**To:** airframe design
**Subject:** kick-off, 10-litre agricultural spraying quadcopter

Small farms and spraying contractors need to treat plots that a tractor can't enter. We will build them a battery quadcopter that carries and sprays 10 L (10 kg) of liquid. Plan for 400 aircraft a year.

**Flight**
- Take-off mass: 25 kg at most, with the tank full and the batteries on.
- Full thrust: at least twice the take-off weight.
- Flown by radio, with satellite position hold.

**Batteries**
- The buyer brings two six-cell packs, used in series at 44.4 V.
- Each pack measures up to 140 x 95 x 100 mm, and the two weigh 3.8 kg together.
- The operator changes them in the field without tools.

**Spraying**
- A swath of at least 4 m with the nozzles 2 m above the crop.
- At least 0.75 L/min in all.
- The tank must be fillable with the packs in place.

**Transport and ground**
- The aircraft travels in a pickup, in a space 800 x 800 mm and 650 mm high, with its propellers on. One person gets it ready to fly without tools.
- With a full tank it stands on a 15 degree slope without tipping.

**Environment**
- Farm dust, its own spray mist and light rain: IP33.
- Parts that the liquid touches must stand crop chemicals and daily rinsing.

Layout, materials, processes and suppliers are open. Where a target can't be met, say so and by how much.

The designer's answer:

## What 25 kg asks of each rotor

I budget 11.8 kg for the aircraft. With 10 kg of liquid and 3.8 kg of packs that makes 25.6 kg, already 0.6 kg over the limit, so mass decides the choice of arm tube below.

- Hover: 25.6 / 4 = 6.4 kg, or 63 N a rotor.
- Full thrust, used as the structural load: 147 N a rotor.
- Hover power budget: 3,560 W, so 3,560 / 44.4 = 80 A.

## Choices that set the layout

| Question | Chosen | Alternative | Why it loses |
|---|---|---|---|
| Propeller | 762 mm, 228.6 mm pitch | 610 mm | Ideal hover power goes with 1/diameter: 762/610 = 25% more |
| Transport | arms fold flat, 131 degrees | fixed arms | Pods alone span 976 + 89 = 1,065 mm; 800 is allowed |
| | | arms fold down | The nozzle drop reaches 368 + 98 = 466 mm from the pin, which is 462 mm above the ground |
| Arm lock | union sleeve that clamps two faces | cross pin through tongue and slot | 0.1 mm of slot play over 28 mm rocks the rotor by 346 x 0.1/28 = 1.2 mm |
| Arm tube | carbon, 40 x 36 mm | aluminium, same size | 1.39 kg for four arms against 0.79 kg |
| Packs | between tank and shell | under the tank | A drip from the outlet would fall on live plugs |

The rotors stand 690 mm from the centre. Neighbours are 976 mm apart, which leaves 214 mm between propeller tips.

## Motor against propeller

I buy a frameless 8120 outrunner of 100 rpm/V, rated 2.7 N m with 6.9 N m peak. There is no gearing.

- Hover at 2,700 rpm (283 rad/s): 890 W in, taken as 85% efficient, gives 0.85 x 890 / 283 = 2.7 N m. That is the whole rating.
- 4,000 rpm: 2.7 x (4000/2700)² = 5.9 N m, under the peak. At 85% that draws 5.9 x 419 / (0.85 x 44.4) = 66 A, where my estimate from the blade is 53 A. The controller's supply is limited to 60 A, so full speed is to be tested.
- Speed: 100 x 44.4 = 4,440 rpm unloaded.

Two 6901 bearings carry the 12 mm shaft. The upper one takes the thrust on a shoulder, and a 60 N wave spring preloads the pair. Air enters under the bell's skirt, passes the windings and leaves through six windows under the bell's top.

The blades fold on 8 mm steel bushes. A 65 g blade with its centre of mass at about 168 mm pulls 0.065 x 419² x 0.168 = 1.9 kN at 4,000 rpm, or 24 MPa of bearing pressure in its 10 mm deep eye. Lift bends the root as well, and that is to be tested.

## The arm and its folding joint

The hinge faces meet 344 mm from the centre, so full thrust bends the joint with 147 x 0.346 = 51 N m. At the hub's edge the tube sees 147 x 0.618 = 91 N m on 2,161 mm³, or 42 MPa.

The pin stands 14 mm to one side. The sleeve screws on to the fork's M50 x 2 thread, and its lip draws the tongue's flange against the fork. A key on the tongue takes twist, and a leaf spring brakes the sleeve's turning.

Keeping the joint from tipping about the flange's rim at full thrust takes 51 / 0.0238 = 2.1 kN. A hand torque of 5 N m gives about 5 / (0.15 x 0.048) = 0.7 kN. Beyond that the sleeve's lip and thread hold the lower edge, and the joint gives a little. Strength, stiffness and loosening there need a test. A hover alone takes 63 x 0.346 / 0.0238 = 0.9 kN, so the joint works in every flight and could unscrew: the sleeve needs a catch that locks it and opens by hand. That need is missed. The catch must hold the sleeve at whatever angle it comes tight, as a step of only 5 degrees lets it back by 2 x 5/360 = 0.03 mm, which may release the clamping. Whether it steps more finely or grips by friction has to be worked out and tested.

## Hanging 14 kg under the hub

An aluminium hub and cap clamp the four tubes with 16 M4 bolts. Brackets 208 mm out on the arms hold 18 mm tube legs. Two 16 mm hangers between the legs carry the tank by four M5 bolts, each tightened on a spacer so that it crushes neither hanger nor ledge.

The packs lie on the tank under a hook-and-loop strap. There is 128 mm between the pad and the screw heads under the shell, and 110 mm over the heads of the tank's bolts, where the packs slide in. The filler spout reaches out at the nose and leans forward 10 degrees, clear of the packs.

The tank's moulded sockets move with its shrinkage. Battery plate and pump foot therefore have 6 and 5.8 mm holes for M4, under flanged heads and large washers. The strap loops' screws stand only 31 mm from the middle, so 5.3 mm holes take up 0.65/31 = 2.1% there, against 1.5% in the plate; 4.5 mm holes would take up 0.8%, and some would need easing at assembly.

## From sump to crop

A diaphragm pump (3.8 L/min) draws through a 12 mm hose and feeds 8 mm hoses along the front legs and arms. The delivery hose runs from pump to tee about 110 mm above the ground, higher than the pump's underside at 97 mm, and the pump's spare lead ends above that too. A hose hanging free would come down to 25 mm, where stubble could catch it and tip the aircraft at lift-off. No tie holds this one up, so it is cut to about 310 mm, and its sag has to be checked on the first aircraft. Each front pod carries a 110-01 fan nozzle on a bent tube. A rubber boot with 16.5 mm of free length lets that tube give way when knocked.

## Pieces and how they are made

| Pieces | Material | Process | What it asks of the shape |
|---|---|---|---|
| Hub, pods, brackets, blade hubs | aluminium 6061-T6 | milled, anodised | open pockets, cutter radii |
| Hinge halves, sleeves, bells, nozzle flanges | aluminium 6061-T6 | turned, some then milled | round about one axis |
| Shafts, pivot bushes | stainless 303 | turned | |
| Legs, hangers, drop tubes | aluminium 6063-T6 | bent tube | one bend radius a piece |
| Blades, plug holders | PA6-GF30 | injection moulded | cored roots, draft |
| Canopy, lower shell | ABS | injection moulded, painted | 2.5 mm wall, leaning sides |
| Tank | HDPE | rotomoulded | 3 mm wall, 13 blind sockets for inserts |
| Filler cap | PP | injection moulded, thread cut | |
| Battery plate | phenolic laminate | routed | flat counterbores |
| Shell gaskets, battery and damping pads | foam | die-cut | flat |
| Elbows, blade holders | foam | moulded | |

Arm tubes, the motors' stators and magnet rings, controllers, pump, nozzles, electronic modules and fasteners are bought. The distribution and shield boards are FR4, made to our layout.

## Power through a folding arm

The board is laid out for four controllers at 60 A plus 1.8 A of accessories, 242 A. Each pack has an anti-spark plug rated 110 A, and 300 A for 10 s. As the packs are in series, pulling either plug cuts every drive. The plugs lie between the turning rotors, though, so I choose a radio with a guarded switch on a channel of its own, and set the flight controller to stop all four motors at it. For position hold, the satellite module with its compass stands under the canopy's front, away from the battery leads, which enter at the tail.

A 12 AWG pair and a signal lead run inside each arm. They snake in the inner tube and pay out round the hinge, in a slit conduit. The front arms' hoses pass right under the hinge pins, so that folding bends them and hardly pulls.

## Assembly and service

1. Bond and rivet the forks to the inner tubes, thread on brackets and stabilisers, and clamp the tubes in the hub.
2. Pin on the tongues. Spring and sleeve go on before the pod, which they can't pass.
3. Build each motor on its pod, then clamp the pod to its tube.
4. Hang the lower shell, screw the battery lugs to the board, fit the electronics and close the canopy.
5. Add legs, hangers, tank and hoses; the blades come last.

The speed controller comes down with the pod's cover. The canopy lifts off after eight screws.

## Check against the brief

The model below still lacks the sleeves' catches, the packs' fuses, finer openings in the motors, a higher continuous rating for them and the saving in mass. All of them hold up its release, the saving in mass unless the buyer accepts a smaller filling.

| Target | Verdict |
|---|---|
| 400 a year | met in the choice of processes; the largest moulded run is 1,600 blades of each hand |
| 10 L | tank not shown yet: 10.3 L is an estimate, only 3% over; measure the first tank, and enlarge the mould if it falls short. In flight **missed** by at least 1.3 L, for the mass |
| Take-off mass 25 kg | **missed**: 25.6 kg on budget. The parts add up nearer 12.5 kg, which makes 26.3 kg. Until mass comes out, fill 8.7 L, less 1 L for each kilogram that the changes add, and correct that by weighing the first aircraft. The parts must shed 1.3 kg plus that added mass, or the buyer must say whether the smaller filling is enough |
| Thrust twice the weight | to be tested: 4 x 14.5 / 26.3 = 2.2 at 4,000 rpm, but only about 2.1 if the 60 A limit cuts in first |
| Packs, changed without tools | met: 110 mm entry for 100 mm packs; side by side they take 190 of the 211 mm between the strap loops |
| Space 800 x 800 x 650 mm | met: about 655 x 690 x 550 mm, blades on |
| Ready without tools | **missed** until the sleeves have their catches; the four sleeves turn by hand, and four foam holders are drawn off |
| Swath 4 m | 1.07 + 2 x 2 x tan 55° x cos 45° = 5.1 m in still air; test in the downwash |
| 0.75 L/min | met: 2 x 0.43 = 0.86 at 3.5 bar |
| Filling with packs in place | met: the neck's opening starts 196 mm ahead of the centre, and the packs end at 70 mm |
| 15 degree slope | met: 26 degrees even with the centre of mass as high as the arms |
| IP33 | **missed** at the motors: the bells' windows are 4.5 mm high, and let the 2.5 mm test wire reach the windings. They need finer openings or a screen, with the cooling worked out again. The rest is to be tested; the shell has gaskets and foam behind its vents |
| Crop chemicals, rinsing | to be tested; tank HDPE, cap PP, seal EPDM |
| Radio and position hold | to be tested |

Weak spots, neither of which I accept:
- The motors hover at their full rating. One that overheats drops the aircraft, so they need a higher continuous rating, to be set by a hot-day hover test; that adds mass.
- There is no main fuse, so protection against a short circuit is missed. Each pack's lead needs a fuse that carries 242 A and opens on a short circuit. Two things have to be worked out: what current it must break at the full packs' 50.4 V, for which the buyer must name the packs' short-circuit current, and a dry place near the plug that leaves the packs' way in free.

design.py (build123d, millimetres) builds the pieces and their assembly, and ends with product, the parts list, where each made piece names the folder of its shop programs. Its other words: bodies: what moves as one, the first standing still; joins: how the copies of a body hold; joints: a tree, each at 0 in the pose drawn; stops: copies that meet at the end of a range; couples: gears, screws, belts and cables; cables: drawn only; order: each copy with the way it comes from, and how far; show: about six seconds of the product at work; carries: the load of its use; yearly: how many are made in a year; spec: the ratings, loads, sizes and flows of such a product; drives: what moves each axis; tools: tool points with their payload; balances: it walks, flies, swims or balances. Part 1 of 4:

FILE: design.py
"""Ten-litre spraying quadcopter. The nose is at -x; the arms are open and the blades stowed."""
import math
from functools import cache

from build123d import *


# ---- Airframe. Along an arm, lengths run from the aircraft's centre and heights from the arm's axis
WHEELBASE = 1380
ROTOR_R = WHEELBASE / 2
ARM_Z = 462
ARMS = {"rear right": 45, "front right": 135, "front left": 225, "rear left": 315}
FRONT, CLOCKWISE = ("front right", "front left"), ("rear right", "front left")
TUBE_D, TUBE_WALL = 40, 2
TUBE_SEAT, BOND_SEAT = TUBE_D + 0.1, TUBE_D + 0.3  # clamped; bonded with 0.15 of epoxy
INNER_TUBE, OUTER_TUBE = (34, 315), (369, 628)
DOG_HOLE = 3.1  # takes the tip of a locating screw
CLEAR = {3: 3.4, 4: 4.5, 5: 5.5}
PITCH = {3: 0.5, 4: 0.7, 5: 0.8}
LEAD_IN = 0.5

# ---- Cross hub, stabilisers and brace
HUB_REACH, HUB_W, HUB_FILLET, HUB_WELL, HUB_WAY = 72, 46, 9, 36, 28
# hub and cap are drawn together over the four tubes, and a dowel in the hub clocks each tube
HUB_GAP, HUB_FLANGE_W, HUB_FLANGE_T, HUB_CAP_T, HUB_BOLT_R, HUB_BOLT_Y = 0.5, 63, 7, 5, (43, 65), 27
HUB_PIN_R, HUB_PIN_D, HUB_PIN_L = 53, 3, 6
HUB_POST, HUB_POST_DEPTH = 21, 8
STAB_R, STAB_T, STAB_W, STAB_JAW, STAB_SCREW, STAB_TAP = 125, 10, 60, 9, 25.5, 10
SLIT = 1.5
BRACE_T, BRACE_W = 2, 11

# ---- Arm hinge; x from the faces that butt
BUTT_R = 344
PIN_BACK, PIN_Y, PIN_D, PIN_L, PIN_SPOT, PIN_PUNCH = 22, 14, 5, 28, 8, 3  # an ISO 2338 pin stands on a floor, and is punched out from below
FOLD = 131
SLEEVE_M, SLEEVE_PITCH, SLEEVE_NUT = 50, 2, (-11, -1)  # M50 x 2
SLEEVE_TURNS = 13  # free the fold: five and a half on the thread, and the rest of the way the sleeve slides
SLEEVE_D, SLEEVE_X, SLEEVE_TAIL_D, SLEEVE_TAIL = 54, (-24, 12.5), 47.5, 22
FORK_END, FORK_D, FORK_BORE, FORK_COLLAR, COLLAR_D = -64, 44, 22, -30, SLEEVE_M - 0.1
FORK_THREAD, FORK_RELIEF, FORK_RELIEF_D = -13, -16.5, 47
TONGUE_T, TONGUE_R, SLOT_W, SLOT_CROSS = 14, 6, 14.1, 20
KEY_L, KEY_Y = 12, (-20, -10)  # the tongue's far side enters the slot too, and takes the arm's twist
BUSH_D, BUSH_L, BUSH_PLAY = 7, 10, 0.1
BARREL_D, BARREL_END, BARREL_WEB, BARREL_ROOM, BARREL_BORE = 43, 68, 6, 36, 18  # an XT60 plug passes the bore
BARREL_FLANGE, BARREL_RING, BARREL_RING_D, EASE = 47.6, (23, 24.5), 41.8, 1
CONDUIT_D, CONDUIT_X = 13, (-58, 20)  # holds the leads across the hinge
# an eight-sided leaf spring lies in a groove of the barrel, and its corners press on the sleeve's lip with about 180 N
LEAF_T, LEAF_W, LEAF_SIDES, LEAF_BEND, LEAF_GAP, GROOVE_D, GROOVE_X = 0.3, 6, 8, 1.5, 3, 40, (14, 20.3)
RIVET_R, RIVET_L, RIVET_D, RIVET_HOLE, RIVET_HEAD, RIVET_SUNK = (289, 377), (8, 6), 3.2, 3.3, 6, 0.25
RELIEF_X = math.sqrt((PIN_BACK - 0.2) ** 2 - (SLEEVE_M / 2 - PIN_Y) ** 2) - PIN_BACK
# the tongue's flank meets the slot's floor at the full fold
SLOT_FLOOR = -PIN_BACK + (FORK_D / 2 - PIN_Y) / math.tan(math.radians(FOLD)) - TONGUE_R / math.sin(math.radians(FOLD))
FORK_FLOOR = INNER_TUBE[1] - BUTT_R
FORK_OUTSIDE = [(FORK_D / 2 - 0.5, FORK_END), (FORK_D / 2, FORK_END + 0.5), (FORK_D / 2, FORK_COLLAR - 3), (COLLAR_D / 2, FORK_COLLAR), (COLLAR_D / 2, FORK_RELIEF),
                (FORK_RELIEF_D / 2, FORK_RELIEF), (FORK_RELIEF_D / 2, FORK_THREAD), (SLEEVE_M / 2, FORK_THREAD), (SLEEVE_M / 2, -1.3), (SLEEVE_M / 2 - 1.3, 0)]
FORK_INSIDE = [(BOND_SEAT / 2 + LEAD_IN, FORK_END), (BOND_SEAT / 2, FORK_END + LEAD_IN), (BOND_SEAT / 2, FORK_FLOOR), (FORK_BORE / 2 + EASE, FORK_FLOOR),
               (FORK_BORE / 2, FORK_FLOOR + EASE), (FORK_BORE / 2, -EASE), (FORK_BORE / 2 + EASE, 0)]
BARREL_OUTSIDE = [(BARREL_D / 2 - 0.3, BARREL_END), (BARREL_D / 2, BARREL_END - 0.3), (BARREL_D / 2, BARREL_WEB), (BARREL_FLANGE / 2, BARREL_WEB), (BARREL_FLANGE / 2, 0)]
BARREL_INSIDE = [(BOND_SEAT / 2 + LEAD_IN, BARREL_END), (BOND_SEAT / 2, BARREL_END - LEAD_IN), (BOND_SEAT / 2, OUTER_TUBE[0] - BUTT_R), (BARREL_ROOM / 2, OUTER_TUBE[0] - BUTT_R),
                 (BARREL_ROOM / 2, BARREL_WEB), (BARREL_BORE / 2 + EASE, BARREL_WEB), (BARREL_BORE / 2, BARREL_WEB - EASE), (BARREL_BORE / 2, 0)]
SLEEVE_BORE, SLEEVE_RELIEF, SLEEVE_LIP = SLEEVE_M + 0.1, SLEEVE_M + 0.4, BARREL_D + 0.2
SLEEVE_OUTSIDE = [(SLEEVE_D / 2 - 0.5, SLEEVE_X[0]), (SLEEVE_D / 2, SLEEVE_X[0] + 0.5), (SLEEVE_D / 2, SLEEVE_X[1]), (SLEEVE_TAIL_D / 2, SLEEVE_X[1] + 3),
                  (SLEEVE_TAIL_D / 2, SLEEVE_TAIL - 0.5), (SLEEVE_TAIL_D / 2 - 0.5, SLEEVE_TAIL)]
SLEEVE_INSIDE = [(SLEEVE_BORE / 2 + LEAD_IN, SLEEVE_X[0]), (SLEEVE_BORE / 2, SLEEVE_X[0] + LEAD_IN), (SLEEVE_BORE / 2, SLEEVE_NUT[0]), (SLEEVE_M / 2, SLEEVE_NUT[0]), (SLEEVE_M / 2, SLEEVE_NUT[1]),
                 (SLEEVE_RELIEF / 2, SLEEVE_NUT[1]), (SLEEVE_RELIEF / 2, BARREL_WEB), (SLEEVE_LIP / 2 + 0.4, BARREL_WEB), (SLEEVE_LIP / 2, BARREL_WEB + 0.8), (SLEEVE_LIP / 2, SLEEVE_TAIL)]

# ---- Motor pod; x from the rotor's axis
POD_D, POD_Z, POD_END, POD_NECK_W, POD_BLEND, POD_EDGE = 89, (-23, 7), -105, 46, 20, 2
POD_STEP, POD_GAP, POD_ROUND_TO, POD_LUG_Z = -57.5, 0.5, -67, -12.5
POD_DECK, POD_RIM = 5, 1.5  # the deck lies lower than the motor's seat, and lets the air in under the bell
POD_LUG, POD_LUG_W, POD_LUG_R, POD_SCREWS, POD_SCREW_Y = (-103, -78), 59, 3.5, (-96, -85), 25.5
POD_ROOM, POD_ROOF, POD_EAR, POD_EAR_R, POD_WAY, POD_WAY_Z = 81, 2.5, 37, 5, 20.5, -9  # an XT60 plug passes the lined way
POD_PILOT, POD_PILOT_Z, POD_HOLE, PHASE_X, PHASE_D = 30, 4, 21, -31.5, 12
POD_TAP = 8
CAP_D, CAP_END, CAP_LUG_T, CAP_PIN_X, CAP_FILLET, CAP_SPOT = 45, -58, 4.5, -76, 5.2, 6
CAP_RIB_D, CAP_RIB_ANGLE = 3, 35
COVER_D, COVER_T, COVER_SEAT, COVER_PROUD = 83.8, 3, 84, 2.2
COVER_BOSS_D, COVER_BOSS_H, COVER_PILOT = 24, 2.5, (9.9, 5)  # the boss centres a nozzle's flange
COVER_OUTSIDE = [(COVER_PILOT[0] / 2 - LEAD_IN, -COVER_PILOT[1]), (COVER_PILOT[0] / 2, LEAD_IN - COVER_PILOT[1]), (COVER_PILOT[0] / 2, -COVER_BOSS_H), (COVER_BOSS_D / 2, 0),
                 (COVER_D / 2 - LEAD_IN, 0), (COVER_D / 2, LEAD_IN), (COVER_D / 2, COVER_T)]
MOTOR_PCD, PROP_SCREWS = 40, (9, 12.6)  # motor base 4 x M4 on 40, propeller seat 4 x M3 on 31
ESC, ESC_PAD_T = (54, 46, 11), 1
PHASE_PLUG, PHASE_SOCKET, PHASE_PITCH = (14, 19, 7.5), (20, 34), 5.5  # the controller carries the motor's socket on its back
LINER_D, LINER_WALL, LINER_L, LINER_X = 21, 1, 19, -57  # rubber hose that lines the leads' way
LAMP, LAMP_X, LAMP_SCREW_Y, LAMP_WAY = (19, 44, 14), -52, 17, 6
LAMP_DOME, LAMP_DOME_STEP, LAMP_END = 4, 8, LAMP_X + LAMP[0] / 2 + 0.5
LAMP_PLUG = (3, 4.4, 3)

# ---- 8120 outrunner
STATOR_D, STATOR_BORE, STATOR_Z, STATOR_YOKE, SLOTS, POLES, END_TURN = 81, 34, (13, 33), 54, 36, 42, 2.5
BEARING_D, BEARING_BORE, BEARING_W, BEARING_MID, BEARING_TRACK = 24, 12, 6, 15.8, (15.1, 1.6)  # 6901
# the upper bearing is pressed in and takes the thrust on the carrier's shoulder; the lower one slides, and a wave spring preloads both with 60 N
BEARING_Z, BEARING_SEATS, PRELOAD_SPRING = (POD_PILOT_Z + 1, 26.5), (BEARING_D + 0.01, BEARING_D - 0.015), (23.6, 19.5, 1)
CARRIER_FLANGE, CARRIER_TOP = 50, 34
BELL_D, BELL_BORE, BELL_Z, BELL_ROOF, BELL_PAD, BELL_PAD_Z = 88.6, 86, (7.5, 41), 36.5, 40, 42
# the windows under the bell's top fling the air out, and draw it through the windings; the vanes stand between their arcs
BELL_VENTS, BELL_VENT_Z, BELL_VENT_D, BELL_VENT_R = 6, (35, 39.5), 50, 55
MAGNET_BORE, MAGNET_T = 81.6, 1.1
SHAFT_HEAD, SHAFT_HEAD_T, SHAFT_END, SHAFT_TAP, SHAFT_WASHER_T = 15, 3, BEARING_Z[0] + 0.3, 12, 1
SPACER_L = BEARING_Z[1] - BEARING_Z[0] - BEARING_W
CARRIER_OUTSIDE = [(POD_PILOT / 2 - 0.32, POD_PILOT_Z + 0.2), (POD_PILOT / 2 - 0.02, POD_PILOT_Z + 0.5), (POD_PILOT / 2 - 0.02, POD_Z[1]), (CARRIER_FLANGE / 2, POD_Z[1]), (CARRIER_FLANGE / 2, STATOR_Z[0]),
                   (STATOR_BORE / 2 - 0.02, STATOR_Z[0]), (STATOR_BORE / 2 - 0.02, CARRIER_TOP - LEAD_IN), (STATOR_BORE / 2 - 0.02 - LEAD_IN, CARRIER_TOP)]
CARRIER_INSIDE = [(BEARING_SEATS[0] / 2 + LEAD_IN, POD_PILOT_Z + 0.2), (BEARING_SEATS[0] / 2, POD_PILOT_Z + 0.2 + LEAD_IN), (BEARING_SEATS[0] / 2, BEARING_Z[1] - 1), (BEARING_SEATS[1] / 2, BEARING_Z[1] - 0.5),
                  (BEARING_SEATS[1] / 2, BEARING_Z[1] + BEARING_W), (POD_HOLE / 2, BEARING_Z[1] + BEARING_W), (POD_HOLE / 2, CARRIER_TOP)]
BELL_OUTSIDE = [(BELL_D / 2, BELL_Z[0]), (BELL_D / 2, BELL_Z[1] - 0.5), (BELL_D / 2 - 0.5, BELL_Z[1]), (BELL_PAD / 2, BELL_PAD_Z)]
BELL_INSIDE = [(BELL_BORE / 2 + 0.3, BELL_Z[0]), (BELL_BORE / 2, BELL_Z[0] + 0.3), (BELL_BORE / 2, STATOR_Z[1] + 1), (BELL_BORE / 2 - 1, STATOR_Z[1] + 1), (BELL_BORE / 2 - 1, BELL_ROOF),
               (BEARING_BORE / 2 - 0.015, BELL_ROOF), (BEARING_BORE / 2 - 0.015, BELL_PAD_Z - LEAD_IN), (BEARING_BORE / 2 - 0.015 + LEAD_IN, BELL_PAD_Z)]
SHAFT_OUTSIDE = [(BEARING_BORE / 2 - LEAD_IN, SHAFT_END), (BEARING_BORE / 2, SHAFT_END + LEAD_IN), (BEARING_BORE / 2, BELL_PAD_Z), (SHAFT_HEAD / 2 - 0.02, BELL_PAD_Z),
                 (SHAFT_HEAD / 2 - 0.02, BELL_PAD_Z + SHAFT_HEAD_T - LEAD_IN), (SHAFT_HEAD / 2 - 0.02 - LEAD_IN, BELL_PAD_Z + SHAFT_HEAD_T)]
# spacer: outside, bore, length
INNER_SPACER, BELL_SPACER = (15, BEARING_BORE + 0.1, SPACER_L), (15, BEARING_BORE + 0.1, BELL_ROOF - BEARING_Z[1] - BEARING_W)

# ---- Propeller, 30 x 9 inch; the hub lies along y. The blades of a rotor are paired to 0.1 g, and the rotor is balanced with them
PROP_D, PROP_PITCH, PIVOT, STOW = 762, 228.6, 38, 3.5
YOKE_W, YOKE_EYE, YOKE_Z, YOKE_FLANGE, YOKE_FLANGE_T, YOKE_POST_R = 18, 11, 51, (34, 28), 5, 3
# a blade turns on a steel bush that is let into the hub and clamped under the strap; a light wave spring presses with 100 N and gives it about 150 N mm of drag
PIVOT_D, PIVOT_BORE, PIVOT_SUNK, WAVE_GAP = 8, 5.1, 2, 1
SHIM_T, SHIM_D, ROOT_T, ROOT_R, ROOT_L = 0.5, 18, 10, 12, 12
STRAP_T, STRAP_SLOT, STRAP_SLOT_Y, STRAP_EYE, YOKE_POCKET_Y = 4, (17, 6), 18, 10, 15
BLADE_Z = YOKE_Z + SHIM_T + ROOT_T / 2
STRAP_Z = YOKE_Z + 2 * SHIM_T + ROOT_T + WAVE_GAP
PIVOT_L = STRAP_Z - YOKE_Z + PIVOT_SUNK
PIVOT_OUTSIDE = [(PIVOT_D / 2 - 0.015, 0), (PIVOT_D / 2 - 0.015, PIVOT_L - 0.3), (PIVOT_D / 2 - 0.315, PIVOT_L)]
BLADE_L = PROP_D / 2 - PIVOT
CAMBER, CAMBER_SPAN = 0.065, (20, 56)  # arch per chord, and the spans between which it comes in: a rotor lifts 6.4 kg at 2700 rpm and 14.5 kg at 4000
MOST_TWIST, NOSE_RISE, NOSE = 18, 4, 0.4  # the round nose joins the faces where they are this share of the thickness apart
# the post's corners stop a blade STOW degrees past square, on either side
YOKE_POST = PIVOT + YOKE_POST_R - (ROOT_R + YOKE_POST_R + (YOKE_W / 2 - YOKE_POST_R) * math.sin(math.radians(STOW))) / math.cos(math.radians(STOW))
# from the pivot: span, leading edge, trailing edge, thickness, land at the trailing edge. The deep root thins evenly into the blade
BLADE_ROWS = [(8, 11, -11, 9.6, 7.5), (20, 11.5, -12, 9.6, 5.5), (36, 14, -22, 8, 2), (56, 18, -36, 5.6, 1), (80, 21, -41, 4.4, 0.8), (130, 21, -37, 4.2, 0.8),
              (190, 19, -30, 3.6, 0.8), (250, 16, -23, 3, 0.8), (300, 13, -17, 2.6, 0.8), (328, 10, -13, 2.2, 0.8), (338, 8, -11, 2, 0.8), (BLADE_L, 4, -7, 1.8, 0.8)]
ROOT_SKIN, ROOT_RUN_OUT, ROOT_GROOVE, ROOT_RIB_STEP = 3, (56, 100, 3), 1.5, 4.9
ROOT_GROOVES = [(2.5, 33), (1.5, 6), (0.5, 5), (-0.5, 5), (-1.5, 6), (-2.5, 26), (-3.5, 34)]  # place in steps, and the span where it begins
ROOT_PIN, ROOT_PIN_R, ROOT_PINS = 2.4, 8.2, 7
HOLDER_R, HOLDER_T, HOLDER_W, HOLDER_TOP, HOLDER_HORN, HOLDER_MOUTH = 430, 20, 106, 81, (34, -43), 34
HOLDER_SLOT, HOLDER_SLOT_Z, HOLDER_TEETH, HOLDER_NOTCH = (2, 45), (56.5, 62), 5, (3.5, 7)

# ---- Shell; heights from the floor
SHELL_WALL, SEAM_GAP, SHELL_FLOOR, SHELL_APEX = 2.5, 0.7, 429, 5000
FACE_R, TAIL_X = {"front": 165, "rear": 177}, 198
DECK_PEAK, DECK_FALL, DECK_CROWN, DECK_MIDDLE = (-86, 549), 0.135, 2.5, 45
FF, FR = FACE_R["front"] * math.sqrt(2), FACE_R["rear"] * math.sqrt(2)
# nose to tail: seam x, y; shoulder z; deck edge x, y; chin z; floor edge x, y
SHELL_ROWS = [(-208, 0, 476, -88, 0, 452, -152, 0), (-208, 24, 476, -88, 16, 452, -152, 22), (-197, 56, 477, -88, 34, 450, -152, 50), (-176, 70, 484, -87, 43, 443, -151, 66),
              (-155, FF - 155, 502, -86, 50, 434, -146, 76), (-140, FF - 140, 501, -84, 54, 433, -135, 90), (-97, FF - 97, 497, -76, 57, 433, -93, 132), (-82, FF - 82, 495, -66, 59, 433, -80, 145),
              (-68, 151, 495, -54, 61, 434, -67, 144), (-38, 131, 497, -28, 65, 436, -37, 121), (8, 121, 498, 14, 73, 437, 8, 110), (52, 133, 498, 56, 81, 436, 52, 123), (86, 157, 497, 92, 88, 434, 85, 149),
              (96, FR - 96, 499, 114, 91, 433, 94, 148), (108, FR - 108, 501, 128, 92, 433, 104, 138), (150, FR - 150, 503, 141, 90, 433, 146, 96), (168, FR - 168, 503, 158, 74, 433, 164, 78),
              (TAIL_X, 67, 501, 184, 58, 433, 192, 63), (TAIL_X, 52, 501, 187, 44, 433, 192, 49), (TAIL_X, 0, 501, 187, 0, 433, 192, 0)]
ARM_HOLE, DAMPER_D, DAMPER_LIP, DAMPER_LEAN = 47, 52, 3, 0.9
SHELL_SCREWS = [(x, s * y) for x, y in ((-140, 48), (-52, 121), (62, 121), (162, 44)) for s in (1, -1)]
TOWER_Z, TOWER_BORE, TOWER_WALL, BOSS_D, INSERT_D, INSERT_L = 493, 7, 1.8, 8, 4, 6
SHIELD_POSTS, POST_Z, POST_L = [(66, 0), (0, 66), (-66, 0), (0, -66)], 443, 60
SHELL_MOUNT, MOUNT_TAP, RIB_T, RIB_R = 8, 4, 1.5, (35, 88)  # rubber mounts hang the floor on the hub, and ribs tie the shield's posts to them
VENTS, VENT, VENT_X, VENT_STEP = 10, (16, 4), -176, 8.5
FILTER, FILTER_T = (26, 90), 3  # open-cell foam behind the vents
LENS, LENS_Z, PORT, PORT_Y = (48, 12), 444, (16, 11), -44
PORT_TAB, PORT_TETHER, PORT_PEG = (18, 9), 14.5, 3  # the cap's pull tab, and the peg that keeps it on the shell
LEAD_HOLES, PUMP_HOLE, LEAD_HOLE_D, GROMMET_BORE = [(128, 70), (128, -70)], (150, 18), 20, 15
POWER_D, BATTERY_D, SIGNAL_D, PHASE_LEAD_D, BATTERY_APART, PUMP_APART = 4, 6, 2.5, 3, 3.5, 2.5
GASKET_T, GASKET_W = 1, 3.5

# ---- Boards and modules
PDB, PDB_T, PDB_HOLE, PDB_CORNER, PDB_STAND = 104, 2.5, 30, 8, 5
PDB_Z = ARM_Z + HUB_W / 2 + PDB_STAND
PDB_SCREWS = [(s * HUB_POST * math.sqrt(2), 0) for s in (1, -1)] + [(0, s * HUB_POST * math.sqrt(2)) for s in (1, -1)]
BOARD_HOLE = 3.2
XT60, XT60_PITCH, XT60_PIN, XT60_Y, MOTOR_OUTLET, SPARE_OUTLET = (17, 15.6, 8.2), 7.2, 2.9, 38, 14, 36
# plus and minus of the right pack, then of the left one; the board joins the middle two
PDB_INLETS, PDB_INLET_D = [(44, y) for y in (25, 11, -11, -25)], 7
TERMINAL_D, TERMINAL_T, TERMINAL_L, LUG_T, LUG_L = 10, 2, 7, 1.5, 24
SHIELD, SHIELD_X, SHIELD_T, SHIELD_CORNER, SHIELD_WAY, SHIELD_WAY_AT = (172, 146), -10, 1.6, 30, (44, 12), (0, 32)
SHIELD_Z = POST_Z + POST_L
SHIELD_EARTH = (-44, -24)
CONTROLLER, CONTROLLER_PAD_T, SIGNAL_PLUG, SIGNAL_PITCH = (56, 40, 15), 3, (3, 7, 4), 9
GNSS, GNSS_AT, MAST_H = (50, 14), SHIELD_POSTS[2], 18  # the compass stands under the canopy's peak, at the end that carries no current
RECEIVER, RECEIVER_AT, POWER_MODULE, POWER_MODULE_AT, LIGHT_MODULE = (26, 46, 14), (-112, 0), (34, 40, 14), (112, 0), (14, 44, 18)
LIGHT_X, USB_X, USB, STANDOFF_TAP = TAIL_X - 16, TAIL_X - 15, (16, 14, 17), 4

# ---- Landing gear and hangers; heights from the floor
LEG_R, LEG_D, LEG_WALL, LEG_BEND = 208, 18, 1.5, 40
LEG_XY = LEG_R / math.sqrt(2)
LEG_TOP, LEG_KNEE, LEG_HEEL, SKID_Z, COUPLER_X = 432, 357, (286, 266), 18, 146
BRACKET_D, BRACKET_T, BRACKET_NECK, BRACKET_FILLET, SOCKET_D, SOCKET_Z = 46, 23, 23, 6, 22, (-62, -30)
BRACKET_SCREW, BRACKET_BOLT_Z, SOCKET_TOP = (7, -26), -45, -33
SOCKET_BORE = LEG_D + 0.1  # the screws between ring and socket draw both shut, and the bolt shuts the socket's mouth
COUPLER_D, COUPLER_L, COUPLER_SPIGOT, COUPLER_SCREW = 22, 22, 24, 23
COUPLER_OUTSIDE = [(LEG_D / 2 - LEG_WALL - 0.65, COUPLER_L / 2 + COUPLER_SPIGOT), (LEG_D / 2 - LEG_WALL - 0.15, COUPLER_L / 2 + COUPLER_SPIGOT - 0.5), (LEG_D / 2 - LEG_WALL - 0.15, COUPLER_L / 2),
                   (COUPLER_D / 2 - 0.5, COUPLER_L / 2), (COUPLER_D / 2, COUPLER_L / 2 - 0.5)]
ELBOW_R, ELBOW_FLAT, ELBOW_CORNER, ELBOW_ENDS = 18, 15, 6, (10, 31)
HANGER_D, HANGER_WALL, HANGER_BEND, HANGER_SPAN, HANGER_BOLT = 16, 1.5, 32, 30, 68
HANGER_X = LEG_XY - HANGER_SPAN
CLAMP_Z, CLAMP_W, CLAMP_ROOF, CLAMP_PLAY, CLAMP_SLIT = (375, 399), 24, 3, 0.2, 18
CLAMP_BOLT_Z = sum(CLAMP_Z) / 2
BATTERY_PLUG, PLUG_POLES, PLUG_BAND, PLUG_WALL, PLUG_SEAT = (36, 24, 12), 11, 14, 2, 4  # sized for the motors' peak current

# ---- Tank; heights from the floor. Its bodies are given TANK_ROUND inside the outer face
TANK_WALL, TANK_ROUND, TANK_TOP, TANK_BOTTOM, KEEL_Z, LEDGE_T = 3, 7, 297, 158, 182, 22
HANGER_Z = TANK_TOP + HANGER_D / 2
SPACER_D, SPACER_WALL, LEDGE_HOLE, TANK_WASHER = 7, 0.8, 8.6, (12, 5.3, 1)  # each tank bolt tightens on a spacer, to 1.5 N m, and spares hanger and ledge
DECK = TANK_TOP - TANK_ROUND
# half side view (x, z), half end view (y, z), quarter plan (x, y)
TANK_BELLY = ([(156, DECK), (156, 229), (119, 195)], [(128, DECK), (128, 229), (89, 195)], [(135, 128), (156, 102)])
TANK_PANEL, PANEL_FLAT, PANEL_FLANK = [(150, 288), (165, 273), (165, 217), (149, KEEL_Z + TANK_ROUND)], 50, 24
TANK_KEEL = ([(72, 240), (22, 172)], [(126, 240), (121, 191), (62, 172)], None)
TANK_SUMP = ([(122, 200), (82, TANK_BOTTOM + TANK_ROUND)], [(84, 200), (44, TANK_BOTTOM + TANK_ROUND)], None)
TANK_LEDGE = ([(122, DECK), (122, TANK_TOP - LEDGE_T + TANK_ROUND)], [(155, DECK), (155, TANK_TOP - LEDGE_T + TANK_ROUND)], [(100, 155), (122, 124)])
TANK_HAUNCH = ([(121, 286), (121, 267)], [(139, 286), (139, 283), (123, 267)], [(110, 139), (121, 124)])
BOLSTER = ([(108, 284), (120, 312), (144, 312), (155, 284)], [(97, 284), (86, 312)])
NECK_AT, NECK_TILT, SPOUT_R, SPOUT_UNDER = (-232, 0, 328), 10, 48, [(-140, 238), (-284, 293)]
SPOUT_FLARE = [(-174, 42), (-146, 70)]
NECK_M, NECK_PITCH, NECK_H, NECK_BORE, NECK_SEAT, NECK_SPIGOT = 96, 3, 22, 80, 84, 88
NECK_THREAD = (9, NECK_H)
NECK_OUTSIDE = [(NECK_SPIGOT / 2, -TANK_WALL), (NECK_SPIGOT / 2, 0), (NECK_M / 2 - 2.6, 0), (NECK_M / 2 - 2.6, NECK_THREAD[0]), (NECK_M / 2, NECK_THREAD[0]), (NECK_M / 2, NECK_H - 2.5), (NECK_M / 2 - 2.5, NECK_H)]
NECK_INSIDE = [(NECK_BORE / 2, -TANK_WALL), (NECK_BORE / 2, NECK_H - 3), (NECK_SEAT / 2, NECK_H - 3), (NECK_SEAT / 2, NECK_H)]
LID_D, LID_H, LID_WALL, LID_LOBES, LID_SCALLOP, LID_BOSS, LID_VENT = 118, 19, 2.5, 12, 2, 24, 8
SEAL_T, SEAL_SQUEEZE = 2, 0.3
OUTLET_X, OUTLET_D, OUTLET_H, OUTLET_SPIGOT, G14 = -58, 30, 9, 20, (13.16, 1.337)  # G1/4 port
OUTLET_OUTSIDE = [(OUTLET_D / 2 - 1, -OUTLET_H), (OUTLET_D / 2, 1 - OUTLET_H), (OUTLET_D / 2, 0), (OUTLET_SPIGOT / 2, 0), (OUTLET_SPIGOT / 2, TANK_WALL)]
PAD, PAD_T, WEBBING, WEBBING_T = (150, 102), 2, 40, 1.5
PLATE_T, PLATE_SCREWS, WELL_ROUND = 4, (55, 35), 3  # the plate is sunk in the tank's top, which leaves 130 over the pad
PLATE_HOLE, SUNK_D, SUNK_T = 6, 12, 2.4  # flanged heads in flat counterbores let each screw follow its insert, however the tank has shrunk
LOOP_Y, LOOP_SCREW, LOOP_W, LOOP_T, LOOP_RISE, LOOP_FOOT, LOOP_ROUND = 112, 31, 10, 4, 2.5, 3, 2.1
LOOP_HOLE = 5.3  # lets the loop's screws follow the tank's shrinkage too
NUT_D, NUT_HEAD, NUT_HEAD_T, NUT_L = 7, 9, 1, 12  # pins in the mould form blind sockets, round which the wall runs unbroken; the inserts are melted into them instead of moulded in
WELL_Z = TANK_TOP - PLATE_T - NUT_HEAD_T
PUMP_MOUNTS, BUFFER = [(x, y) for x in (-15, 38) for y in (33, -33)], 10
PUMP_FOOT_HOLE, PUMP_WASHER = 5.8, (12, 4.3, 1)  # wide holes under large washers take up the tank's shrinkage, and leave the mounts unstrained
PUMP_Z, PUMP_MOTOR, PUMP_HEAD, PUMP_PORT_X, PUMP_FOOT_T = 121, (44, -26, 30), (48, 30, 72), 56, 3
PUMP_PLUG, PUMP_PLUG_AT = (14, 15, 9), (12, 11)
TEE_AT, TEE_EAR = (-151, 0, 171), -134

# ---- Nozzle drops; x from the rotor's axis, heights from the arm's axis
FLANGE_D, FLANGE_T, FLANGE_PCD, FLANGE_SPIGOT, FLANGE_BORE = 46, 4.5, 36, 22, 10
DROP_D, DROP_WALL, DROP_BEND, DROP_TOP, DROP_Z, DROP_END = 16, 1.5, 40, -66, -152, 98
BARB_D, BARB_L = 17, 5  # the boot is pushed over a barb
FLANGE_TIP = -FLANGE_T - FLANGE_SPIGOT
FLANGE_OUTSIDE = [(DROP_D / 2 - 1, FLANGE_TIP), (BARB_D / 2, FLANGE_TIP + BARB_L - 1), (BARB_D / 2, FLANGE_TIP + BARB_L), (DROP_D / 2, FLANGE_TIP + BARB_L), (DROP_D / 2, -FLANGE_T), (FLANGE_D / 2, -FLANGE_T), (FLANGE_D / 2, 0)]
FLANGE_INSIDE = [(FLANGE_BORE / 2, FLANGE_TIP), (FLANGE_BORE / 2, -COVER_BOSS_H - 0.2), (COVER_BOSS_D / 2 + 0.5, 0)]
BOOT_D, BOOT_L = 23, 69
NOZZLE_X, NOZZLE_INLET_Z, NOZZLE_END, NOZZLE_CLAMP_W = 64, -22, -80, 22
HOSE_D, SUCTION_D, TIE_W, TIE_T = 8, 12, 3.6, 1.2

UP = (Align.CENTER, Align.CENTER, Align.MIN)
DOWN = (Align.CENTER, Align.CENTER, Align.MAX)


# ================================================================ sketches and features that several pieces share
def outline(points, plane=Plane.XY):
    with BuildSketch(plane) as s:
        Polygon(*points, align=None)
    return s.sketch


def about_z(outside, inside=None):
    """Half section of a turned piece; both lists (radius, height) run from the same end."""
    return outline([*outside, *reversed(inside or [(0, outside[0][1]), (0, outside[-1][1])])], Plane.XZ)


def about_x(outside, inside=None):
    return outline([(x, r) for r, x in (*outside, *reversed(inside or [(0, outside[0][1]), (0, outside[-1][1])]))])


def facing(at, way):
    """A place whose z points along way."""
    return Plane(at, z_dir=way).location


def peg(at, along, d, length, mode=Mode.ADD):
    with Locations(Plane(at, z_dir=along)):
        Cylinder(d / 2, length, align=UP, mode=mode)


def hole(at, along, d, depth):
    peg(at, along, d, depth, Mode.SUBTRACT)


def cone(at, along, d0, d1, length, mode=Mode.ADD):
    with Locations(Plane(at, z_dir=along)):
        Cone(d0 / 2, d1 / 2, length, align=UP, mode=mode)


def lead_in(at, along, d):
    cone(at, along, d + 2 * LEAD_IN, d, LEAD_IN, Mode.SUBTRACT)


def blind_thread(at, along, m, depth):
    """Tapped to depth, and drilled three pitches further."""
    hole(at, along, m, depth)
    hole(at, along, m - PITCH[m], depth + 3 * PITCH[m])


def block(x, y, z, mode=Mode.ADD):
    with Locations((sum(x) / 2, sum(y) / 2, sum(z) / 2)):
        Box(abs(x[1] - x[0]), abs(y[1] - y[0]), abs(z[1] - z[0]), mode=mode)


def both(half):
    return (-half, half)


def circle_of(d, count=4, start=45):
    return [(d / 2 * math.cos(a), d / 2 * math.sin(a)) for a in (math.radians(start + 360 * k / count) for k in range(count))]


def corners(x, y):
    return [(x, y), (-x, y), (-x, -y), (x, -y)]


def mirrored(points):
    """Closes a half outline about its second axis."""
    return [*points, *((-u, v) for u, v in reversed(points))]


def make_ring(outside, bore, length):
    with BuildPart() as p:
        with BuildSketch():
            Circle(outside / 2)
            Circle(bore / 2, mode=Mode.SUBTRACT)
        extrude(amount=length)
    return p.part


def bent(points, radius):
    with BuildLine() as path:
        FilletPolyline(*points, radius=radius)
    return Wire(path.edges())


def tube_section(path, d, wall):
    with BuildSketch(Plane(path @ 0, z_dir=path % 0)) as s:
        Circle(d / 2)
        Circle(d / 2 - wall, mode=Mode.SUBTRACT)
    return s.sketch


# ================================================================ shell
def spline_ring(half):
    """A closed outline, symmetric about y = 0, from the control points of one side."""
    knots = [0, 0, *range(len(half) - 1), len(half) - 2, len(half) - 2]
    return Wire([Edge.make_bspline(side, knots, 2) for side in (half, [Vector(p.X, -p.Y, p.Z) for p in reversed(half)])])


def skin(rings, blends):
    """A solid lofted through rings, ruled between them and blended over each inner one."""
    spans, last = [], rings[0]
    for before, ring, after, blend in zip(rings, rings[1:], rings[2:], blends):
        a, b = ([p + (q - p) * min(blend / (q - p).length, 0.45) for p, q in zip(ring, other)] for other in (before, after))
        spans += [[last, a], [a, [(u + p * 2 + v) / 4 for u, p, v in zip(a, ring, b)], b]]
        last = b
    faces = [f for span in (*spans, [last, rings[-1]]) for f in Shell.make_loft([spline_ring(r) for r in span], ruled=len(span) == 2).faces()]
    return Solid(Shell([Face(spline_ring(rings[0])), *faces, Face(spline_ring(rings[-1]))])).fix()


def inside(rings, wall, top):
    """The rings one wall further in. top is the outward normal of the last ring's face; the first ring stays at its height."""
    def facet(i, j):
        if i == len(rings) - 1:
            return top
        k = min(max(j, 0), len(rings[0]) - 2)
        n = (rings[i + 1][k + 1] - rings[i][k]).cross(rings[i + 1][k] - rings[i][k + 1]).normalized() * math.copysign(1, -top.Z)
        return n if k == j else Vector(n.X, -n.Y, n.Z)

    def moved(i, j):
        normals = [facet(a, b) for a in (max(i - 1, 0), i) for b in (j - 1, j)]
        mean = sum(normals, Vector()) / 4
        step = mean * (wall / mean.dot(mean))
        if i == len(rings) - 1:
            step += top * (wall - step.dot(top))
        return rings[i][j] - (Vector(step.X, step.Y, 0) if i == 0 else step)

    return [[moved(i, j) for j in range(len(rings[0]))] for i in range(len(rings))]


def wall_point(x, y, z):
    """The side walls lean in from the seam, above and below."""
    lean = 1 - abs(z - ARM_Z) / SHELL_APEX
    return Vector(x * lean, y * lean, z)


def deck_z(x):
    return DECK_PEAK[1] - DECK_FALL * (x - DECK_PEAK[0])


@cache
def canopy_form(wall=0.0):
    rim = [wall_point(x, y, ARM_Z + SEAM_GAP / 2) for x, y, *_ in SHELL_ROWS]
    shoulder = [wall_point(*row[:3]) for row in SHELL_ROWS]
    edge = [Vector(x, y, deck_z(x)) for _, _, _, x, y, *_ in SHELL_ROWS]
    crown = [Vector(x, p.Y * 0.6, deck_z(x) + DECK_CROWN) for p in edge for x in [DECK_MIDDLE + (p.X - DECK_MIDDLE) * 0.75]]
    rings = [rim, shoulder, edge, crown]
    if wall:
        rings = inside(rings, wall, Vector(DECK_FALL, 0, 1).normalized())
        rings[0] = [p - Vector(0, 0, 1) for p in rings[0]]
    return skin(rings, (6 - wall / 2, 9 - wall / 2))


@cache
def hull_form(wall=0.0):
    rim = [wall_point(x, y, ARM_Z - SEAM_GAP / 2) for x, y, *_ in SHELL_ROWS]
    chin = [wall_point(row[0], row[1], row[5]) for row in SHELL_ROWS]
    floor = [Vector(x, y, SHELL_FLOOR) for *_, x, y in SHELL_ROWS]
    rings = [rim, chin, floor]
    if wall:
        rings = inside(rings, wall, Vector(0, 0, -1))
        rings[0] = [p + Vector(0, 0, 1) for p in rings[0]]
    return skin(rings, (3 - wall / 2,))


def face_r(arm):
    return FACE_R["front" if arm in FRONT else "rear"]


def arm_openings():
    with BuildPart() as p:
        for arm, angle in ARMS.items():
            way = Vector(1, 0, 0).rotate(Axis.Z, angle)
            peg(way * (face_r(arm) - 10) + Vector(0, 0, ARM_Z), way, ARM_HOLE, 20)
    return p.part


def roof_z(x, y):
    return max(point.Z for point, _ in canopy_form().find_intersection_points(Axis((x, y, 0), (0, 0, 1))))


def insert_hole(at, along, depth):
    hole(at, along, INSERT_D, INSERT_L)
    cone(Vector(at) + Vector(along) * INSERT_L, along, INSERT_D - 0.4, INSERT_D - 0.4 - depth / 40, depth - INSERT_L, Mode.SUBTRACT)


def canopy_bosses():
    with BuildPart() as p:
        for x, y in SHELL_SCREWS:
            height = roof_z(x, y) - TOWER_Z
            cone((x, y, TOWER_Z), (0, 0, 1), BOSS_D, BOSS_D + (height + 5) / 30, height + 5)
            insert_hole((x, y, TOWER_Z), (0, 0, 1), height - SHELL_WALL - 1.5)
    return p.part


@cache
def canopy_room():
    return canopy_form(SHELL_WALL) - canopy_bosses()


def make_canopy():
    with BuildPart() as p:
        add(canopy_form())
        add(canopy_room(), mode=Mode.SUBTRACT)
        add(arm_openings(), mode=Mode.SUBTRACT)
    return p.part


TOWER_H = TOWER_Z - SHELL_FLOOR
TOWER_TAPER = 2 * TOWER_H * math.tan(math.radians(0.8))
TAIL_LEAN = math.degrees(math.atan(TAIL_X / SHELL_APEX))
TAIL_FACE = Pos(wall_point(TAIL_X, 0, LENS_Z)) * Rot(0, TAIL_LEAN, 0) * Plane.YZ.location


@cache
def floor_rib():
    """Along x, highest where it meets its boss."""
    post, floor = SHIELD_POSTS[0][0], SHELL_FLOOR + SHELL_WALL
    with BuildPart() as p:
        with BuildSketch(Plane.XY.offset(floor - 1)):
            with Locations((sum(RIB_R) / 2, 0)):
                Rectangle(RIB_R[1] - RIB_R[0], RIB_T)
        extrude(amount=POST_Z - floor, taper=0.6)
        extrude(outline([(RIB_R[0], SHELL_FLOOR), (RIB_R[1], SHELL_FLOOR), (RIB_R[1], floor + 1), (post, POST_Z - 1.5), (RIB_R[0], floor + 4)], Plane.XZ), RIB_T, both=True, mode=Mode.INTERSECT)
    return p.part


def hull_towers():
    """Hollow towers that carry the canopy's screws, and the ribbed bosses of the shield's posts."""
    with BuildPart() as p:
        for x, y in SHELL_SCREWS:
            cone((x, y, SHELL_FLOOR), (0, 0, 1), TOWER_BORE + 2 * TOWER_WALL + TOWER_TAPER, TOWER_BORE + 2 * TOWER_WALL, TOWER_H)
        for x, y in SHIELD_POSTS:
            cone((x, y, SHELL_FLOOR), (0, 0, 1), BOSS_D + 0.5, BOSS_D, POST_Z - SHELL_FLOOR)
            add(Rot(0, 0, math.degrees(math.atan2(y, x))) * floor_rib())
            insert_hole((x, y, POST_Z), (0, 0, -1), POST_Z - SHELL_FLOOR - SHELL_WALL - 0.5)
    return p.part


def hull_openings():
    """What opens from below: screw wells, lead holes and the vents in the chin."""
    with BuildPart() as p:
        for x, y in SHELL_SCREWS:
            cone((x, y, SHELL_FLOOR - 1), (0, 0, 1), TOWER_BORE + TOWER_TAPER, TOWER_BORE, TOWER_H + 1 - SHELL_WALL)
            peg((x, y, TOWER_Z), (0, 0, -1), CLEAR[3], SHELL_WALL + 1)
        for x, y in (*LEAD_HOLES, PUMP_HOLE):
            peg((x, y, SHELL_FLOOR - 1), (0, 0, 1), LEAD_HOLE_D, SHELL_WALL + 2)
        for x, y in PDB_SCREWS:
            peg((x, y, SHELL_FLOOR - 1), (0, 0, 1), CLEAR[3], SHELL_WALL + 2)
        with BuildSketch(Plane.XY.offset(SHELL_FLOOR)):
            with Locations((VENT_X, 0)), GridLocations(0, VENT_STEP, 1, VENTS):
                SlotOverall(*VENT)
        extrude(amount=24, taper=1)
    return p.part


def tail_windows():
    with BuildPart() as p:
        with BuildSketch(Plane(TAIL_FACE).offset(-SHELL_WALL - 1)):
            RectangleRounded(*LENS, 2)
            with Locations((PORT_Y, 0)):
                RectangleRounded(*PORT, 2)
            with Locations((PORT_Y + PORT_TETHER, 0)):
                Circle(PORT_PEG / 2)
        extrude(amount=SHELL_WALL + 3)
    return p.part


def make_lower_shell():
    with BuildPart() as p:
        add(hull_form())
        add(hull_form(SHELL_WALL), mode=Mode.SUBTRACT)
        add(hull_towers())
        for cut in (hull_openings(), tail_windows(), arm_openings()):
            add(cut, mode=Mode.SUBTRACT)
    return p.part


@cache
def gasket_outlines():
    """The rim between the damper rings: nose, side and tail."""
    rim = Face(spline_ring([Vector(x, y) for x, y, *_ in SHELL_ROWS]))
    flat = [[Vector(x, y, z) for x, y, *_ in SHELL_ROWS] for z in (0, 10, 20)]
    with BuildSketch() as s:
        add(rim)
        add(Face(spline_ring(inside(flat, GASKET_W, Vector(0, 0, 1))[0])), mode=Mode.SUBTRACT)
        for angle in (45, 135):
            Rectangle(WHEELBASE, DAMPER_D + 0.4, rotation=angle, mode=Mode.SUBTRACT)
    faces = s.faces()
    return {"nose": faces.sort_by(Axis.X)[0], "side": faces.sort_by(Axis.Y)[-1], "tail": faces.sort_by(Axis.X)[-1]}


def make_gasket(where):
    with BuildPart() as p:
        extrude(gasket_outlines()[where], GASKET_T, dir=(0, 0, 1))
    return p.part


def make_nose_gasket():
    return make_gasket("nose")


def make_side_gasket():
    return make_gasket("side")


def make_tail_gasket():
    return make_gasket("tail")


def make_damper_ring():
    back = -SHELL_WALL - DAMPER_LEAN
    with BuildPart() as p:
        revolve(about_z([(DAMPER_D / 2, back - DAMPER_LIP), (DAMPER_D / 2, back), (ARM_HOLE / 2 + 0.2, back), (ARM_HOLE / 2 + 0.2, 0), (DAMPER_D / 2, 0), (DAMPER_D / 2, DAMPER_LIP)],
                        [(TUBE_D / 2 - 0.2, back - DAMPER_LIP), (TUBE_D / 2 - 0.2, DAMPER_LIP)]), Axis.Z)
        rims = p.edges().filter_by(GeomType.CIRCLE).group_by(Axis.Z)
        fillet([rims[0].sort_by(SortBy.RADIUS)[-1], rims[-1].sort_by(SortBy.RADIUS)[-1]], 1.5)
    return p.part


def make_lens():
    """Set in from inside, on its flange."""
    with BuildPart() as p:
        with BuildSketch(Plane.XY.offset(-SHELL_WALL)):
            RectangleRounded(LENS[0] + 4, LENS[1] + 3, 3)
        extrude(amount=-1.5)
        with BuildSketch(Plane.XY.offset(-SHELL_WALL)):
            RectangleRounded(LENS[0] - 0.2, LENS[1] - 0.2, 1.9)
        extrude(amount=SHELL_WALL, taper=1)
        with BuildSketch(Plane.XY.offset(-SHELL_WALL - 1.5)):
            RectangleRounded(LENS[0] - 4, LENS[1] - 4, 1.5)
        extrude(amount=1.5, taper=2, mode=Mode.SUBTRACT)
    return p.part

def make_port_cap():
    """Its tab stands free where the wall curves away, and it hinges on its tether."""
    with BuildPart() as p:
        with BuildSketch():
            RectangleRounded(PORT[0] + 5, PORT[1] + 3, 3)
            RectangleRounded(*PORT_TAB, 3, align=(Align.MAX, Align.CENTER))
            SlotCenterPoint((PORT_TETHER / 2, 0), (PORT_TETHER, 0), PORT_PEG + 2)
        extrude(amount=1.5)
        with BuildSketch():
            RectangleRounded(PORT[0] + 0.4, PORT[1] + 0.4, 2.2)
        extrude(amount=-SHELL_WALL)
        # the lip that catches behind the wall slopes both ways
        for deep, proud, length, taper in ((0, 0.2, 0.4, -45), (0.4, 0.6, 1.4, 30)):
            with BuildSketch(Plane.XY.offset(-SHELL_WALL - deep)):
                RectangleRounded(PORT[0] + 2 * proud, PORT[1] + 2 * proud, 2 + proud)
            extrude(amount=-length, taper=taper)
        with BuildSketch():
            RectangleRounded(PORT[0] - 4, PORT[1] - 4, 1)
        extrude(amount=-2 * SHELL_WALL, mode=Mode.SUBTRACT)
        peg((PORT_TETHER, 0, 0), (0, 0, -1), PORT_PEG, SHELL_WALL)
        cone((PORT_TETHER, 0, -SHELL_WALL), (0, 0, -1), PORT_PEG + 1.2, PORT_PEG - 1, 2)
    return p.part


def make_vent_filter():
    with BuildPart() as p:
        with BuildSketch():
            RectangleRounded(*FILTER, 4)
        extrude(amount=FILTER_T)
    return p.part


# ================================================================ tank
NECK = Pos(NECK_AT) * Rot(0, -NECK_TILT, 0)
TANK_NUTS = [*((x, y, TANK_TOP, 1) for x, y in corners(LOOP_SCREW, LOOP_Y)), *((x, y, WELL_Z, 1) for x, y in corners(*PLATE_SCREWS)),
             *((x, y, TANK_BOTTOM, -1) for x, y in PUMP_MOUNTS), (TEE_EAR, 0, KEEL_Z, -1)]


def tank_core(side, end, plan=None):
    with BuildPart() as p:
        extrude(outline(side, Plane.XZ), 200, both=True)
        extrude(outline(mirrored(end), Plane.YZ), 300, both=True, mode=Mode.INTERSECT)
        if plan:
            extrude(outline(mirrored([*plan, *((x, -y) for x, y in reversed(plan))])), 400, both=True, mode=Mode.INTERSECT)
    return p.part


def panel_core():
    """The raised panel at each end, with sloping flanks."""
    with BuildPart() as p:
        extrude(outline(mirrored(TANK_PANEL), Plane.XZ), PANEL_FLAT, both=True)
        for side in (0, -1):
            extrude(p.faces().filter_by(Plane.XZ).sort_by(Axis.Y)[side], PANEL_FLANK, taper=40)
    return p.part


def spout_plan():
    with BuildSketch() as s:
        with Locations((NECK_AT[0], 0)):
            Circle(SPOUT_R)
            Rectangle(SPOUT_UNDER[0][0] - NECK_AT[0], 2 * SPOUT_R, align=(Align.MIN, Align.CENTER))
    return s.sketch


def spout_core(plan):
    (x0, z0), (x1, z1) = SPOUT_UNDER
    with BuildPart() as p:
        extrude(plan, 400, dir=(0, 0, 1))
        extrude(outline([(x0, z0), (x1, z1), (x1, 400), (NECK_AT[0] + SPOUT_R + 10, 400), (NECK_AT[0] + SPOUT_R + 10, 335), (x0, 305)], Plane.XZ), 100, both=True, mode=Mode.INTERSECT)
        split(bisect_by=Plane(NECK).offset(-TANK_ROUND), keep=Keep.BOTTOM)
    return p.part


@cache
def tank_form(wall=0.0):
    """The tank's outside, or the room one wall inside it."""
    cores = [tank_core(mirrored(side), end, plan) for side, end, plan in (TANK_BELLY, TANK_LEDGE, TANK_HAUNCH, TANK_KEEL, TANK_SUMP)]
    cores += [tank_core([(s * x, z) for x, z in BOLSTER[0]], BOLSTER[1]) for s in (1, -1)]
    cores += [panel_core(), spout_core(spout_plan()), spout_core(outline([*SPOUT_FLARE, *((x, -y) for x, y in reversed(SPOUT_FLARE))]))]
    rounded = [offset(core, TANK_ROUND - wall, kind=Kind.ARC, mode=Mode.PRIVATE) for core in cores]
    with BuildPart() as well:
        block(both(PAD[0] / 2), both(PAD[1] / 2), (WELL_Z + WELL_ROUND, TANK_TOP + 1))
        offset(amount=WELL_ROUND + wall, kind=Kind.ARC)
    with BuildPart() as boss:
        Cylinder(NUT_D / 2 + wall, NUT_L + wall, align=UP)
        if wall:
            fillet(boss.edges().sort_by(Axis.Z)[-1], wall)
    with BuildPart() as p:
        for lump in rounded:
            add(lump)
        add(well.part, mode=Mode.SUBTRACT)
        for x, y in corners(HANGER_BOLT, LEG_XY):
            hole((x, y, TANK_TOP + 1), (0, 0, -1), LEDGE_HOLE + 2 * wall, LEDGE_T + 2)
        add([facing((x, y, z), (0, 0, -side)) * boss.part for x, y, z, side in TANK_NUTS], mode=Mode.SUBTRACT)
    return p.part


def make_tank():
    outside, room = tank_form(), tank_form(TANK_WALL)
    with BuildPart() as p:
        add(outside)
        add(room, mode=Mode.SUBTRACT)
        hole(Plane(NECK).offset(1).origin, -Plane(NECK).z_dir, NECK_SPIGOT, TANK_WALL + 2)
        hole((OUTLET_X, 0, TANK_BOTTOM), (0, 0, 1), OUTLET_SPIGOT, TANK_WALL + 1)
    return p.part


def make_tank_neck():
    with BuildPart() as p:
        revolve(about_z(NECK_OUTSIDE, NECK_INSIDE), Axis.Z)
    return p.part


def make_tank_outlet():
    with BuildPart() as p:
        revolve(about_z(OUTLET_OUTSIDE), Axis.Z)
        hole((0, 0, -OUTLET_H), (0, 0, 1), G14[0], OUTLET_H + TANK_WALL)
    return p.part


def lid_outline(inset):
    """The scalloped grip."""
    reach = LID_D / 2 - inset - LID_SCALLOP / 2
    turns = [2 * math.pi * k / (4 * LID_LOBES) for k in range(4 * LID_LOBES)]
    with BuildSketch() as s:
        with BuildLine():
            Spline(*[(r * math.cos(a), r * math.sin(a)) for a in turns for r in [reach + LID_SCALLOP / 2 * math.cos(LID_LOBES * a)]], periodic=True)
        make_face()
    return s.sketch.face()


LID_SKIRT = LID_WALL - LID_H
LID_THREAD = NECK_THREAD[0] - NECK_H - SEAL_T + SEAL_SQUEEZE
LID_MINOR, LID_RING, LID_RELIEF = NECK_M - 0.9 * NECK_PITCH, NECK_M + 6, -SEAL_T - 1.5 * NECK_PITCH  # the thread is cut after moulding
LID_BORE = [(NECK_M / 2, LID_THREAD), (NECK_M / 2, LID_RELIEF), (NECK_M / 2 + 0.2, LID_RELIEF), (NECK_M / 2 + 0.2, -SEAL_T), (LID_MINOR / 2 - 0.1, -SEAL_T), (LID_MINOR / 2 - 0.1, 0)]


def lid_form():
    with BuildPart() as p:
        loft([Pos(0, 0, LID_SKIRT) * lid_outline(0), Pos(0, 0, LID_WALL - 1.5) * lid_outline(0.6), Pos(0, 0, LID_WALL) * lid_outline(2.1)], ruled=True)
        cone((0, 0, LID_WALL), (0, 0, 1), LID_BOSS, LID_BOSS - 2, 1.5)
        with BuildSketch(Plane.XY.offset(LID_WALL)):
            Circle(NECK_BORE / 2 + 5)
            Circle(NECK_BORE / 2 + 2, mode=Mode.SUBTRACT)
            with PolarLocations((LID_BOSS + NECK_BORE) / 4 + 1, 3):
                Rectangle((NECK_BORE - LID_BOSS) / 2 + 4, 5)
        extrude(amount=1)
    return p.part


def lid_room(bore=LID_BORE):
    with BuildPart() as p:
        loft([Pos(0, 0, LID_SKIRT - 1) * lid_outline(LID_WALL), lid_outline(LID_WALL + 0.6)], ruled=True)
        revolve(about_z([(LID_RING / 2 - 0.3, LID_THREAD), (LID_RING / 2, 0)], bore), Axis.Z, mode=Mode.SUBTRACT)
        cone((0, 0, 0), (0, 0, 1), LID_VENT + 0.1, LID_VENT, LID_WALL + 1.5)
    return p.part


def make_filler_cap():
    form, room = lid_form(), lid_room()
    with BuildPart() as p:
        add(form)
        add(room, mode=Mode.SUBTRACT)
    return p.part


def make_cap_seal():
    """Larger than its seat and than the thread's bore, so that it stays in the cap."""
    return make_ring(LID_MINOR + 0.6, NECK_SEAT - 3, SEAL_T)


def make_battery_plate():
    with BuildPart() as p:
        with BuildSketch():
            RectangleRounded(*PAD, 2)
        extrude(amount=PLATE_T)
        for x, y in corners(*PLATE_SCREWS):
            hole((x, y, 0), (0, 0, 1), PLATE_HOLE, PLATE_T)
            hole((x, y, PLATE_T), (0, 0, -1), SUNK_D, SUNK_T)
    return p.part


def make_battery_pad():
    with BuildPart() as p:
        with BuildSketch():
            RectangleRounded(*PAD, 2)
        extrude(amount=PAD_T)
    return p.part


LOOP_BRIDGE, LOOP_END = WEBBING / 2 + 2.5, LOOP_SCREW + 6


def loop_outline():
    with BuildSketch() as s:
        Polygon(*mirrored([(LOOP_BRIDGE, LOOP_RISE), (LOOP_BRIDGE, 0), (LOOP_END, 0), (LOOP_END, LOOP_FOOT), (LOOP_SCREW - 4.6, LOOP_FOOT), (LOOP_BRIDGE, LOOP_RISE + LOOP_T)]), align=None)
        fillet([v for v in s.vertices() if v.Y > 0 and abs(v.X) < LOOP_SCREW], LOOP_ROUND)
    return s.sketch


def make_strap_loop():
    with BuildPart() as p:
        extrude(Plane.XZ * loop_outline(), LOOP_W / 2, both=True)
        for x in both(LOOP_SCREW):
            hole((x, 0, 0), (0, 0, 1), LOOP_HOLE, LOOP_FOOT)
    return p.part


# ================================================================ hub
HUB_WAYS = [Vector(x, y) for x, y in circle_of(2, start=0)]
HUB_BOLTS = [tuple(Vector(r, y).rotate(Axis.Z, 90 * k))[:2] for k in range(4) for r in HUB_BOLT_R for y in both(HUB_BOLT_Y)]
MOUNT_Z = SHELL_FLOOR + SHELL_WALL + SHELL_MOUNT - ARM_Z


def hub_outline(width):
    """The cross in plan, with its arms along x and y."""
    with BuildSketch() as s:
        Rectangle(2 * HUB_REACH, width)
        Rectangle(width, 2 * HUB_REACH)
        fillet(s.vertices().sort_by_distance((0, 0, 0))[:4], HUB_FILLET)
    return s.sketch


def hub_half(side, flange):
    """What hub and cap share: the cross above or below the tubes' axes, its flange, the half seats and the leads' ways."""
    with BuildPart() as p:
        split_face = Pos(0, 0, side * HUB_GAP)
        extrude(split_face * hub_outline(HUB_W), HUB_W / 2 - HUB_GAP, dir=(0, 0, side))
        extrude(split_face * hub_outline(HUB_FLANGE_W), flange, dir=(0, 0, side))
        for way in HUB_WAYS:
            hole(way * HUB_REACH, -way, TUBE_SEAT, HUB_REACH - INNER_TUBE[0])
            lead_in(way * HUB_REACH, -way, TUBE_SEAT)
        Box(2 * HUB_REACH, HUB_WAY, HUB_WAY, mode=Mode.SUBTRACT)
        Box(HUB_WAY, 2 * HUB_REACH, HUB_WAY, mode=Mode.SUBTRACT)
        Cylinder(HUB_WELL / 2, HUB_W, mode=Mode.SUBTRACT)
    return p.part


def make_cross_hub():
    half = hub_half(-1, HUB_FLANGE_T)
    with BuildPart() as p:
        add(half)
        for x, y in HUB_BOLTS:
            hole((x, y, 0), (0, 0, -1), 4, HUB_GAP + HUB_FLANGE_T)
        for way in HUB_WAYS:
            hole(way * HUB_PIN_R, (0, 0, -1), HUB_PIN_D, HUB_W)
        for x, y in corners(HUB_POST, HUB_POST):
            hole((x, y, MOUNT_Z), (0, 0, -1), SHELL_MOUNT + 2, 1)
            blind_thread((x, y, MOUNT_Z), (0, 0, 1), 3, HUB_POST_DEPTH)
    return p.part


def make_hub_cap():
    half = hub_half(1, HUB_CAP_T)
    with BuildPart() as p:
        add(half)
        for x, y in HUB_BOLTS:
            hole((x, y, 0), (0, 0, 1), CLEAR[4], HUB_GAP + HUB_CAP_T)
        for x, y in corners(HUB_POST, HUB_POST):
            blind_thread((x, y, HUB_W / 2), (0, 0, -1), 3, HUB_POST_DEPTH)
    return p.part


def stabiliser_outline():
    with BuildSketch() as s:
        Circle(HUB_W / 2)
        with Locations((0, -STAB_JAW - SLIT / 2)):
            Rectangle(STAB_W, HUB_W / 2 + STAB_JAW + SLIT / 2, align=(Align.CENTER, Align.MIN))
        fillet([v for v in s.vertices() if v.Y < 0 and abs(v.X) < STAB_W / 2 - 1], 4.2)
    return s.sketch
